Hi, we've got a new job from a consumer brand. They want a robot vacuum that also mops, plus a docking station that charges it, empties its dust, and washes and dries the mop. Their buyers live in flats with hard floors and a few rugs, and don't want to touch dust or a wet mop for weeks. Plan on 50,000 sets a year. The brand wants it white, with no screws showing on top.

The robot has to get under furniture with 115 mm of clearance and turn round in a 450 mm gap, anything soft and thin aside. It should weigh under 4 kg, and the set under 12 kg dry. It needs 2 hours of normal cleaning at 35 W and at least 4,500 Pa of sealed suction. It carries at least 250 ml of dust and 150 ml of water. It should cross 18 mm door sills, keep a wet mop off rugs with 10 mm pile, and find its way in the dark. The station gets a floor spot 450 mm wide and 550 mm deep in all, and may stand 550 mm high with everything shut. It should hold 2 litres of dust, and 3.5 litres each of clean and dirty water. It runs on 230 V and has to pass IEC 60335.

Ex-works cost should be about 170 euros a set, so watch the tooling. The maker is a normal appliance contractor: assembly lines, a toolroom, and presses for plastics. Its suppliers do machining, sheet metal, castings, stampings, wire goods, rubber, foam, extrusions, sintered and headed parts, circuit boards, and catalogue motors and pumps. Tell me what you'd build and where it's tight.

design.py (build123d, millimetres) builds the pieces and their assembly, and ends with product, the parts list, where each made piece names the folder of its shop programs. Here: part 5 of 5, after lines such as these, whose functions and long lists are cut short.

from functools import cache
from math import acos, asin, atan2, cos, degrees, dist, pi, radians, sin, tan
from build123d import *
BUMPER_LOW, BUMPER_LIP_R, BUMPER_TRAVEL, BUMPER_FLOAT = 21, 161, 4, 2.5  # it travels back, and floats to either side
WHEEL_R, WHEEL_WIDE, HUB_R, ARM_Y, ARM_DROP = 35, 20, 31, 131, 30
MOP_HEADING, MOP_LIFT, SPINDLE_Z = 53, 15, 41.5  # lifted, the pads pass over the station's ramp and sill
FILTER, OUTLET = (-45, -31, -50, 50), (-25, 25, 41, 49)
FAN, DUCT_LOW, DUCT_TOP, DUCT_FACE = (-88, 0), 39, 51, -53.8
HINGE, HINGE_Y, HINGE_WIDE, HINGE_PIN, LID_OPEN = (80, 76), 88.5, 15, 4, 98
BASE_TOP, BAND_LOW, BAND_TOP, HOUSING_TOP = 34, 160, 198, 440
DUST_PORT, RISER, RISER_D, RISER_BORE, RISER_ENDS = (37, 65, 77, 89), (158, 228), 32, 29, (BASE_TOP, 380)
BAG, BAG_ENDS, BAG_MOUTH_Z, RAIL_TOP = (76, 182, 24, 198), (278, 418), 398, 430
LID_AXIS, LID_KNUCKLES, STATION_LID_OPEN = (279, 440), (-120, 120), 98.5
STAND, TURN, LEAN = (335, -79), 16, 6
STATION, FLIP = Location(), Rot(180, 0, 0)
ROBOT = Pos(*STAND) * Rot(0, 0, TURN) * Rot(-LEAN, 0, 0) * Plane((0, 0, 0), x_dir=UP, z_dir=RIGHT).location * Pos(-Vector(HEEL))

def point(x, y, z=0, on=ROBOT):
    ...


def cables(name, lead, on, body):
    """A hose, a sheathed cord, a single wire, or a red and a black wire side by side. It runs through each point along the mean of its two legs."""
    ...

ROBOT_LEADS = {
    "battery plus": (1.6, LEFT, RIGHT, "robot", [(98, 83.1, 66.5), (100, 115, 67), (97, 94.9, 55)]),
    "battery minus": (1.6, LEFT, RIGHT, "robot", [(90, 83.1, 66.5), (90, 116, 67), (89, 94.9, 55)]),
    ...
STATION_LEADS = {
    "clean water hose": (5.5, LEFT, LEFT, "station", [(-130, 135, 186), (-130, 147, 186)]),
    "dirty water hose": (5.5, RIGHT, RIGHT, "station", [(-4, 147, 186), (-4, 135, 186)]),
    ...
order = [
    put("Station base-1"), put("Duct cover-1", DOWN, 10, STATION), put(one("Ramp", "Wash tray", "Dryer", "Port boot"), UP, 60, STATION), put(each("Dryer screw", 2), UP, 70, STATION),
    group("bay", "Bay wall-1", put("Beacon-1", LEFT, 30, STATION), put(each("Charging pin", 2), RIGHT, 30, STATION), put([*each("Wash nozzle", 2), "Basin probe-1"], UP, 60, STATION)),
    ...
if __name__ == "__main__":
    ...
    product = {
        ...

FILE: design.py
        # Robot's rails: 14.4 V 6 A from the battery, through an 8 A fuse; 5 V 2 A and 3.3 V 0.8 A from the main board, which the first key or the dock wakes and the controller shuts off;
        #   20 V from the contacts into a BQ24610, which charges at 1.2 A up to 16.8 V and watches the pack's thermistor.
        #   Wheel motors and lift motor: a DRV8871 bridge each (0.9 A, 0.9 A, 0.6 A), in one lead with the encoder's 3.3 V and signal.
        #   Roller (0.8 A), mops (0.3 A each) and side brush (0.2 A): a MOSFET, a diode and a shunt that shows a stall, on two-core leads. Water pump (5 V): a MOSFET and a diode.
        #   Fan: 14.4 V 3 A through a MOSFET to its own driver, on two contacts and cores a pole, with PWM and tacho. Lidar: 5 V, PWM and a serial line to the Linux module. Speaker: a PAM8302.
        #   Cliff, rug, wall and obstacle sensors, dock receivers, bumper and drop switches, buttons: 3.3 V and inputs of the controller.
        #   There is no brake and no stop button: the drop switches stop all motors when the robot is lifted.
        # Station's rails: 230 V from the fused inlet to the supply, and through the relay to the vacuum motor (4.4 A); 20 V 3.5 A to the station board, which makes 5 V and 3.3 V.
        #   Dryer (1.5 A), pumps (0.3 A each), solenoid valve (0.15 A), charging pins (1.2 A), relay coil and the beacon's two beams: a MOSFET each.
        #   Bag sensor, basin probe and the tanks' reeds: inputs. Robot and station talk by radio.
        # Leads to encoders, sensors, fan, lidar, battery and button board have more cores than the two that are drawn
        "cables": [strand for leads, on, body in ((ROBOT_LEADS, ROBOT, "robot"), (STATION_LEADS, STATION, "station")) for lead in leads.items() for strand in cables(*lead, on, body)],
        "order": order,
        "show": [
            {"move": {"floor.slide": 600, "vacuum impeller": 1440}, "seconds": 0.7},
            {"move": {"floor.turn": 90 - LEAN, "left arm": ARM_DROP, "right arm": ARM_DROP, "mop lift": MOP_LIFT}, "seconds": 1},
            {"move": {"mop lift": 0, "left arm": ARM_DROP - 1, "right arm": ARM_DROP - 1, "lidar": 360}, "seconds": 0.5},
            {"move": {"floor.slide": 300, "left wheel": 490, "right wheel": -490, "side brush": -1440, "roller": 2880, "left mop": 1080, "right mop": -1080, "lidar": 2160, "fan": 7200}, "seconds": 3, "steady": True},
            {"move": {"bumper": -BUMPER_TRAVEL, "mop lift": MOP_LIFT, "lidar": 2520}, "seconds": 0.6},
            {"move": {"bumper": 0, "lid": LID_OPEN, "station lid": STATION_LID_OPEN}, "seconds": 0.8},
        ],
        # The mass is an estimate: 3.6 kg for the robot and 6.4 for the dry station.
        "spec": {"grams": 10000, "volts": 14.4, "watts": 35, "run_hours": 2, "flows": [
            {"of": "air", "in": point(30, 0, 45), "out": point(FILTER[1] + 4, 0, 50), "open": {"inlet flap": 80}, "bore": 10},
            {"of": "air", "in": point(FILTER[0] - 2, 0, 45), "out": point(FAN[0] - 17, -31, DUCT_TOP + 8), "bore": 5},
            {"of": "air", "in": [sum(DUST_PORT[:2]) / 2, sum(DUST_PORT[2:]) / 2, BASE_TOP - 2], "out": [RISER[0], BAG[3] - 5, BAG_MOUTH_Z], "bore": 10}]},
    }
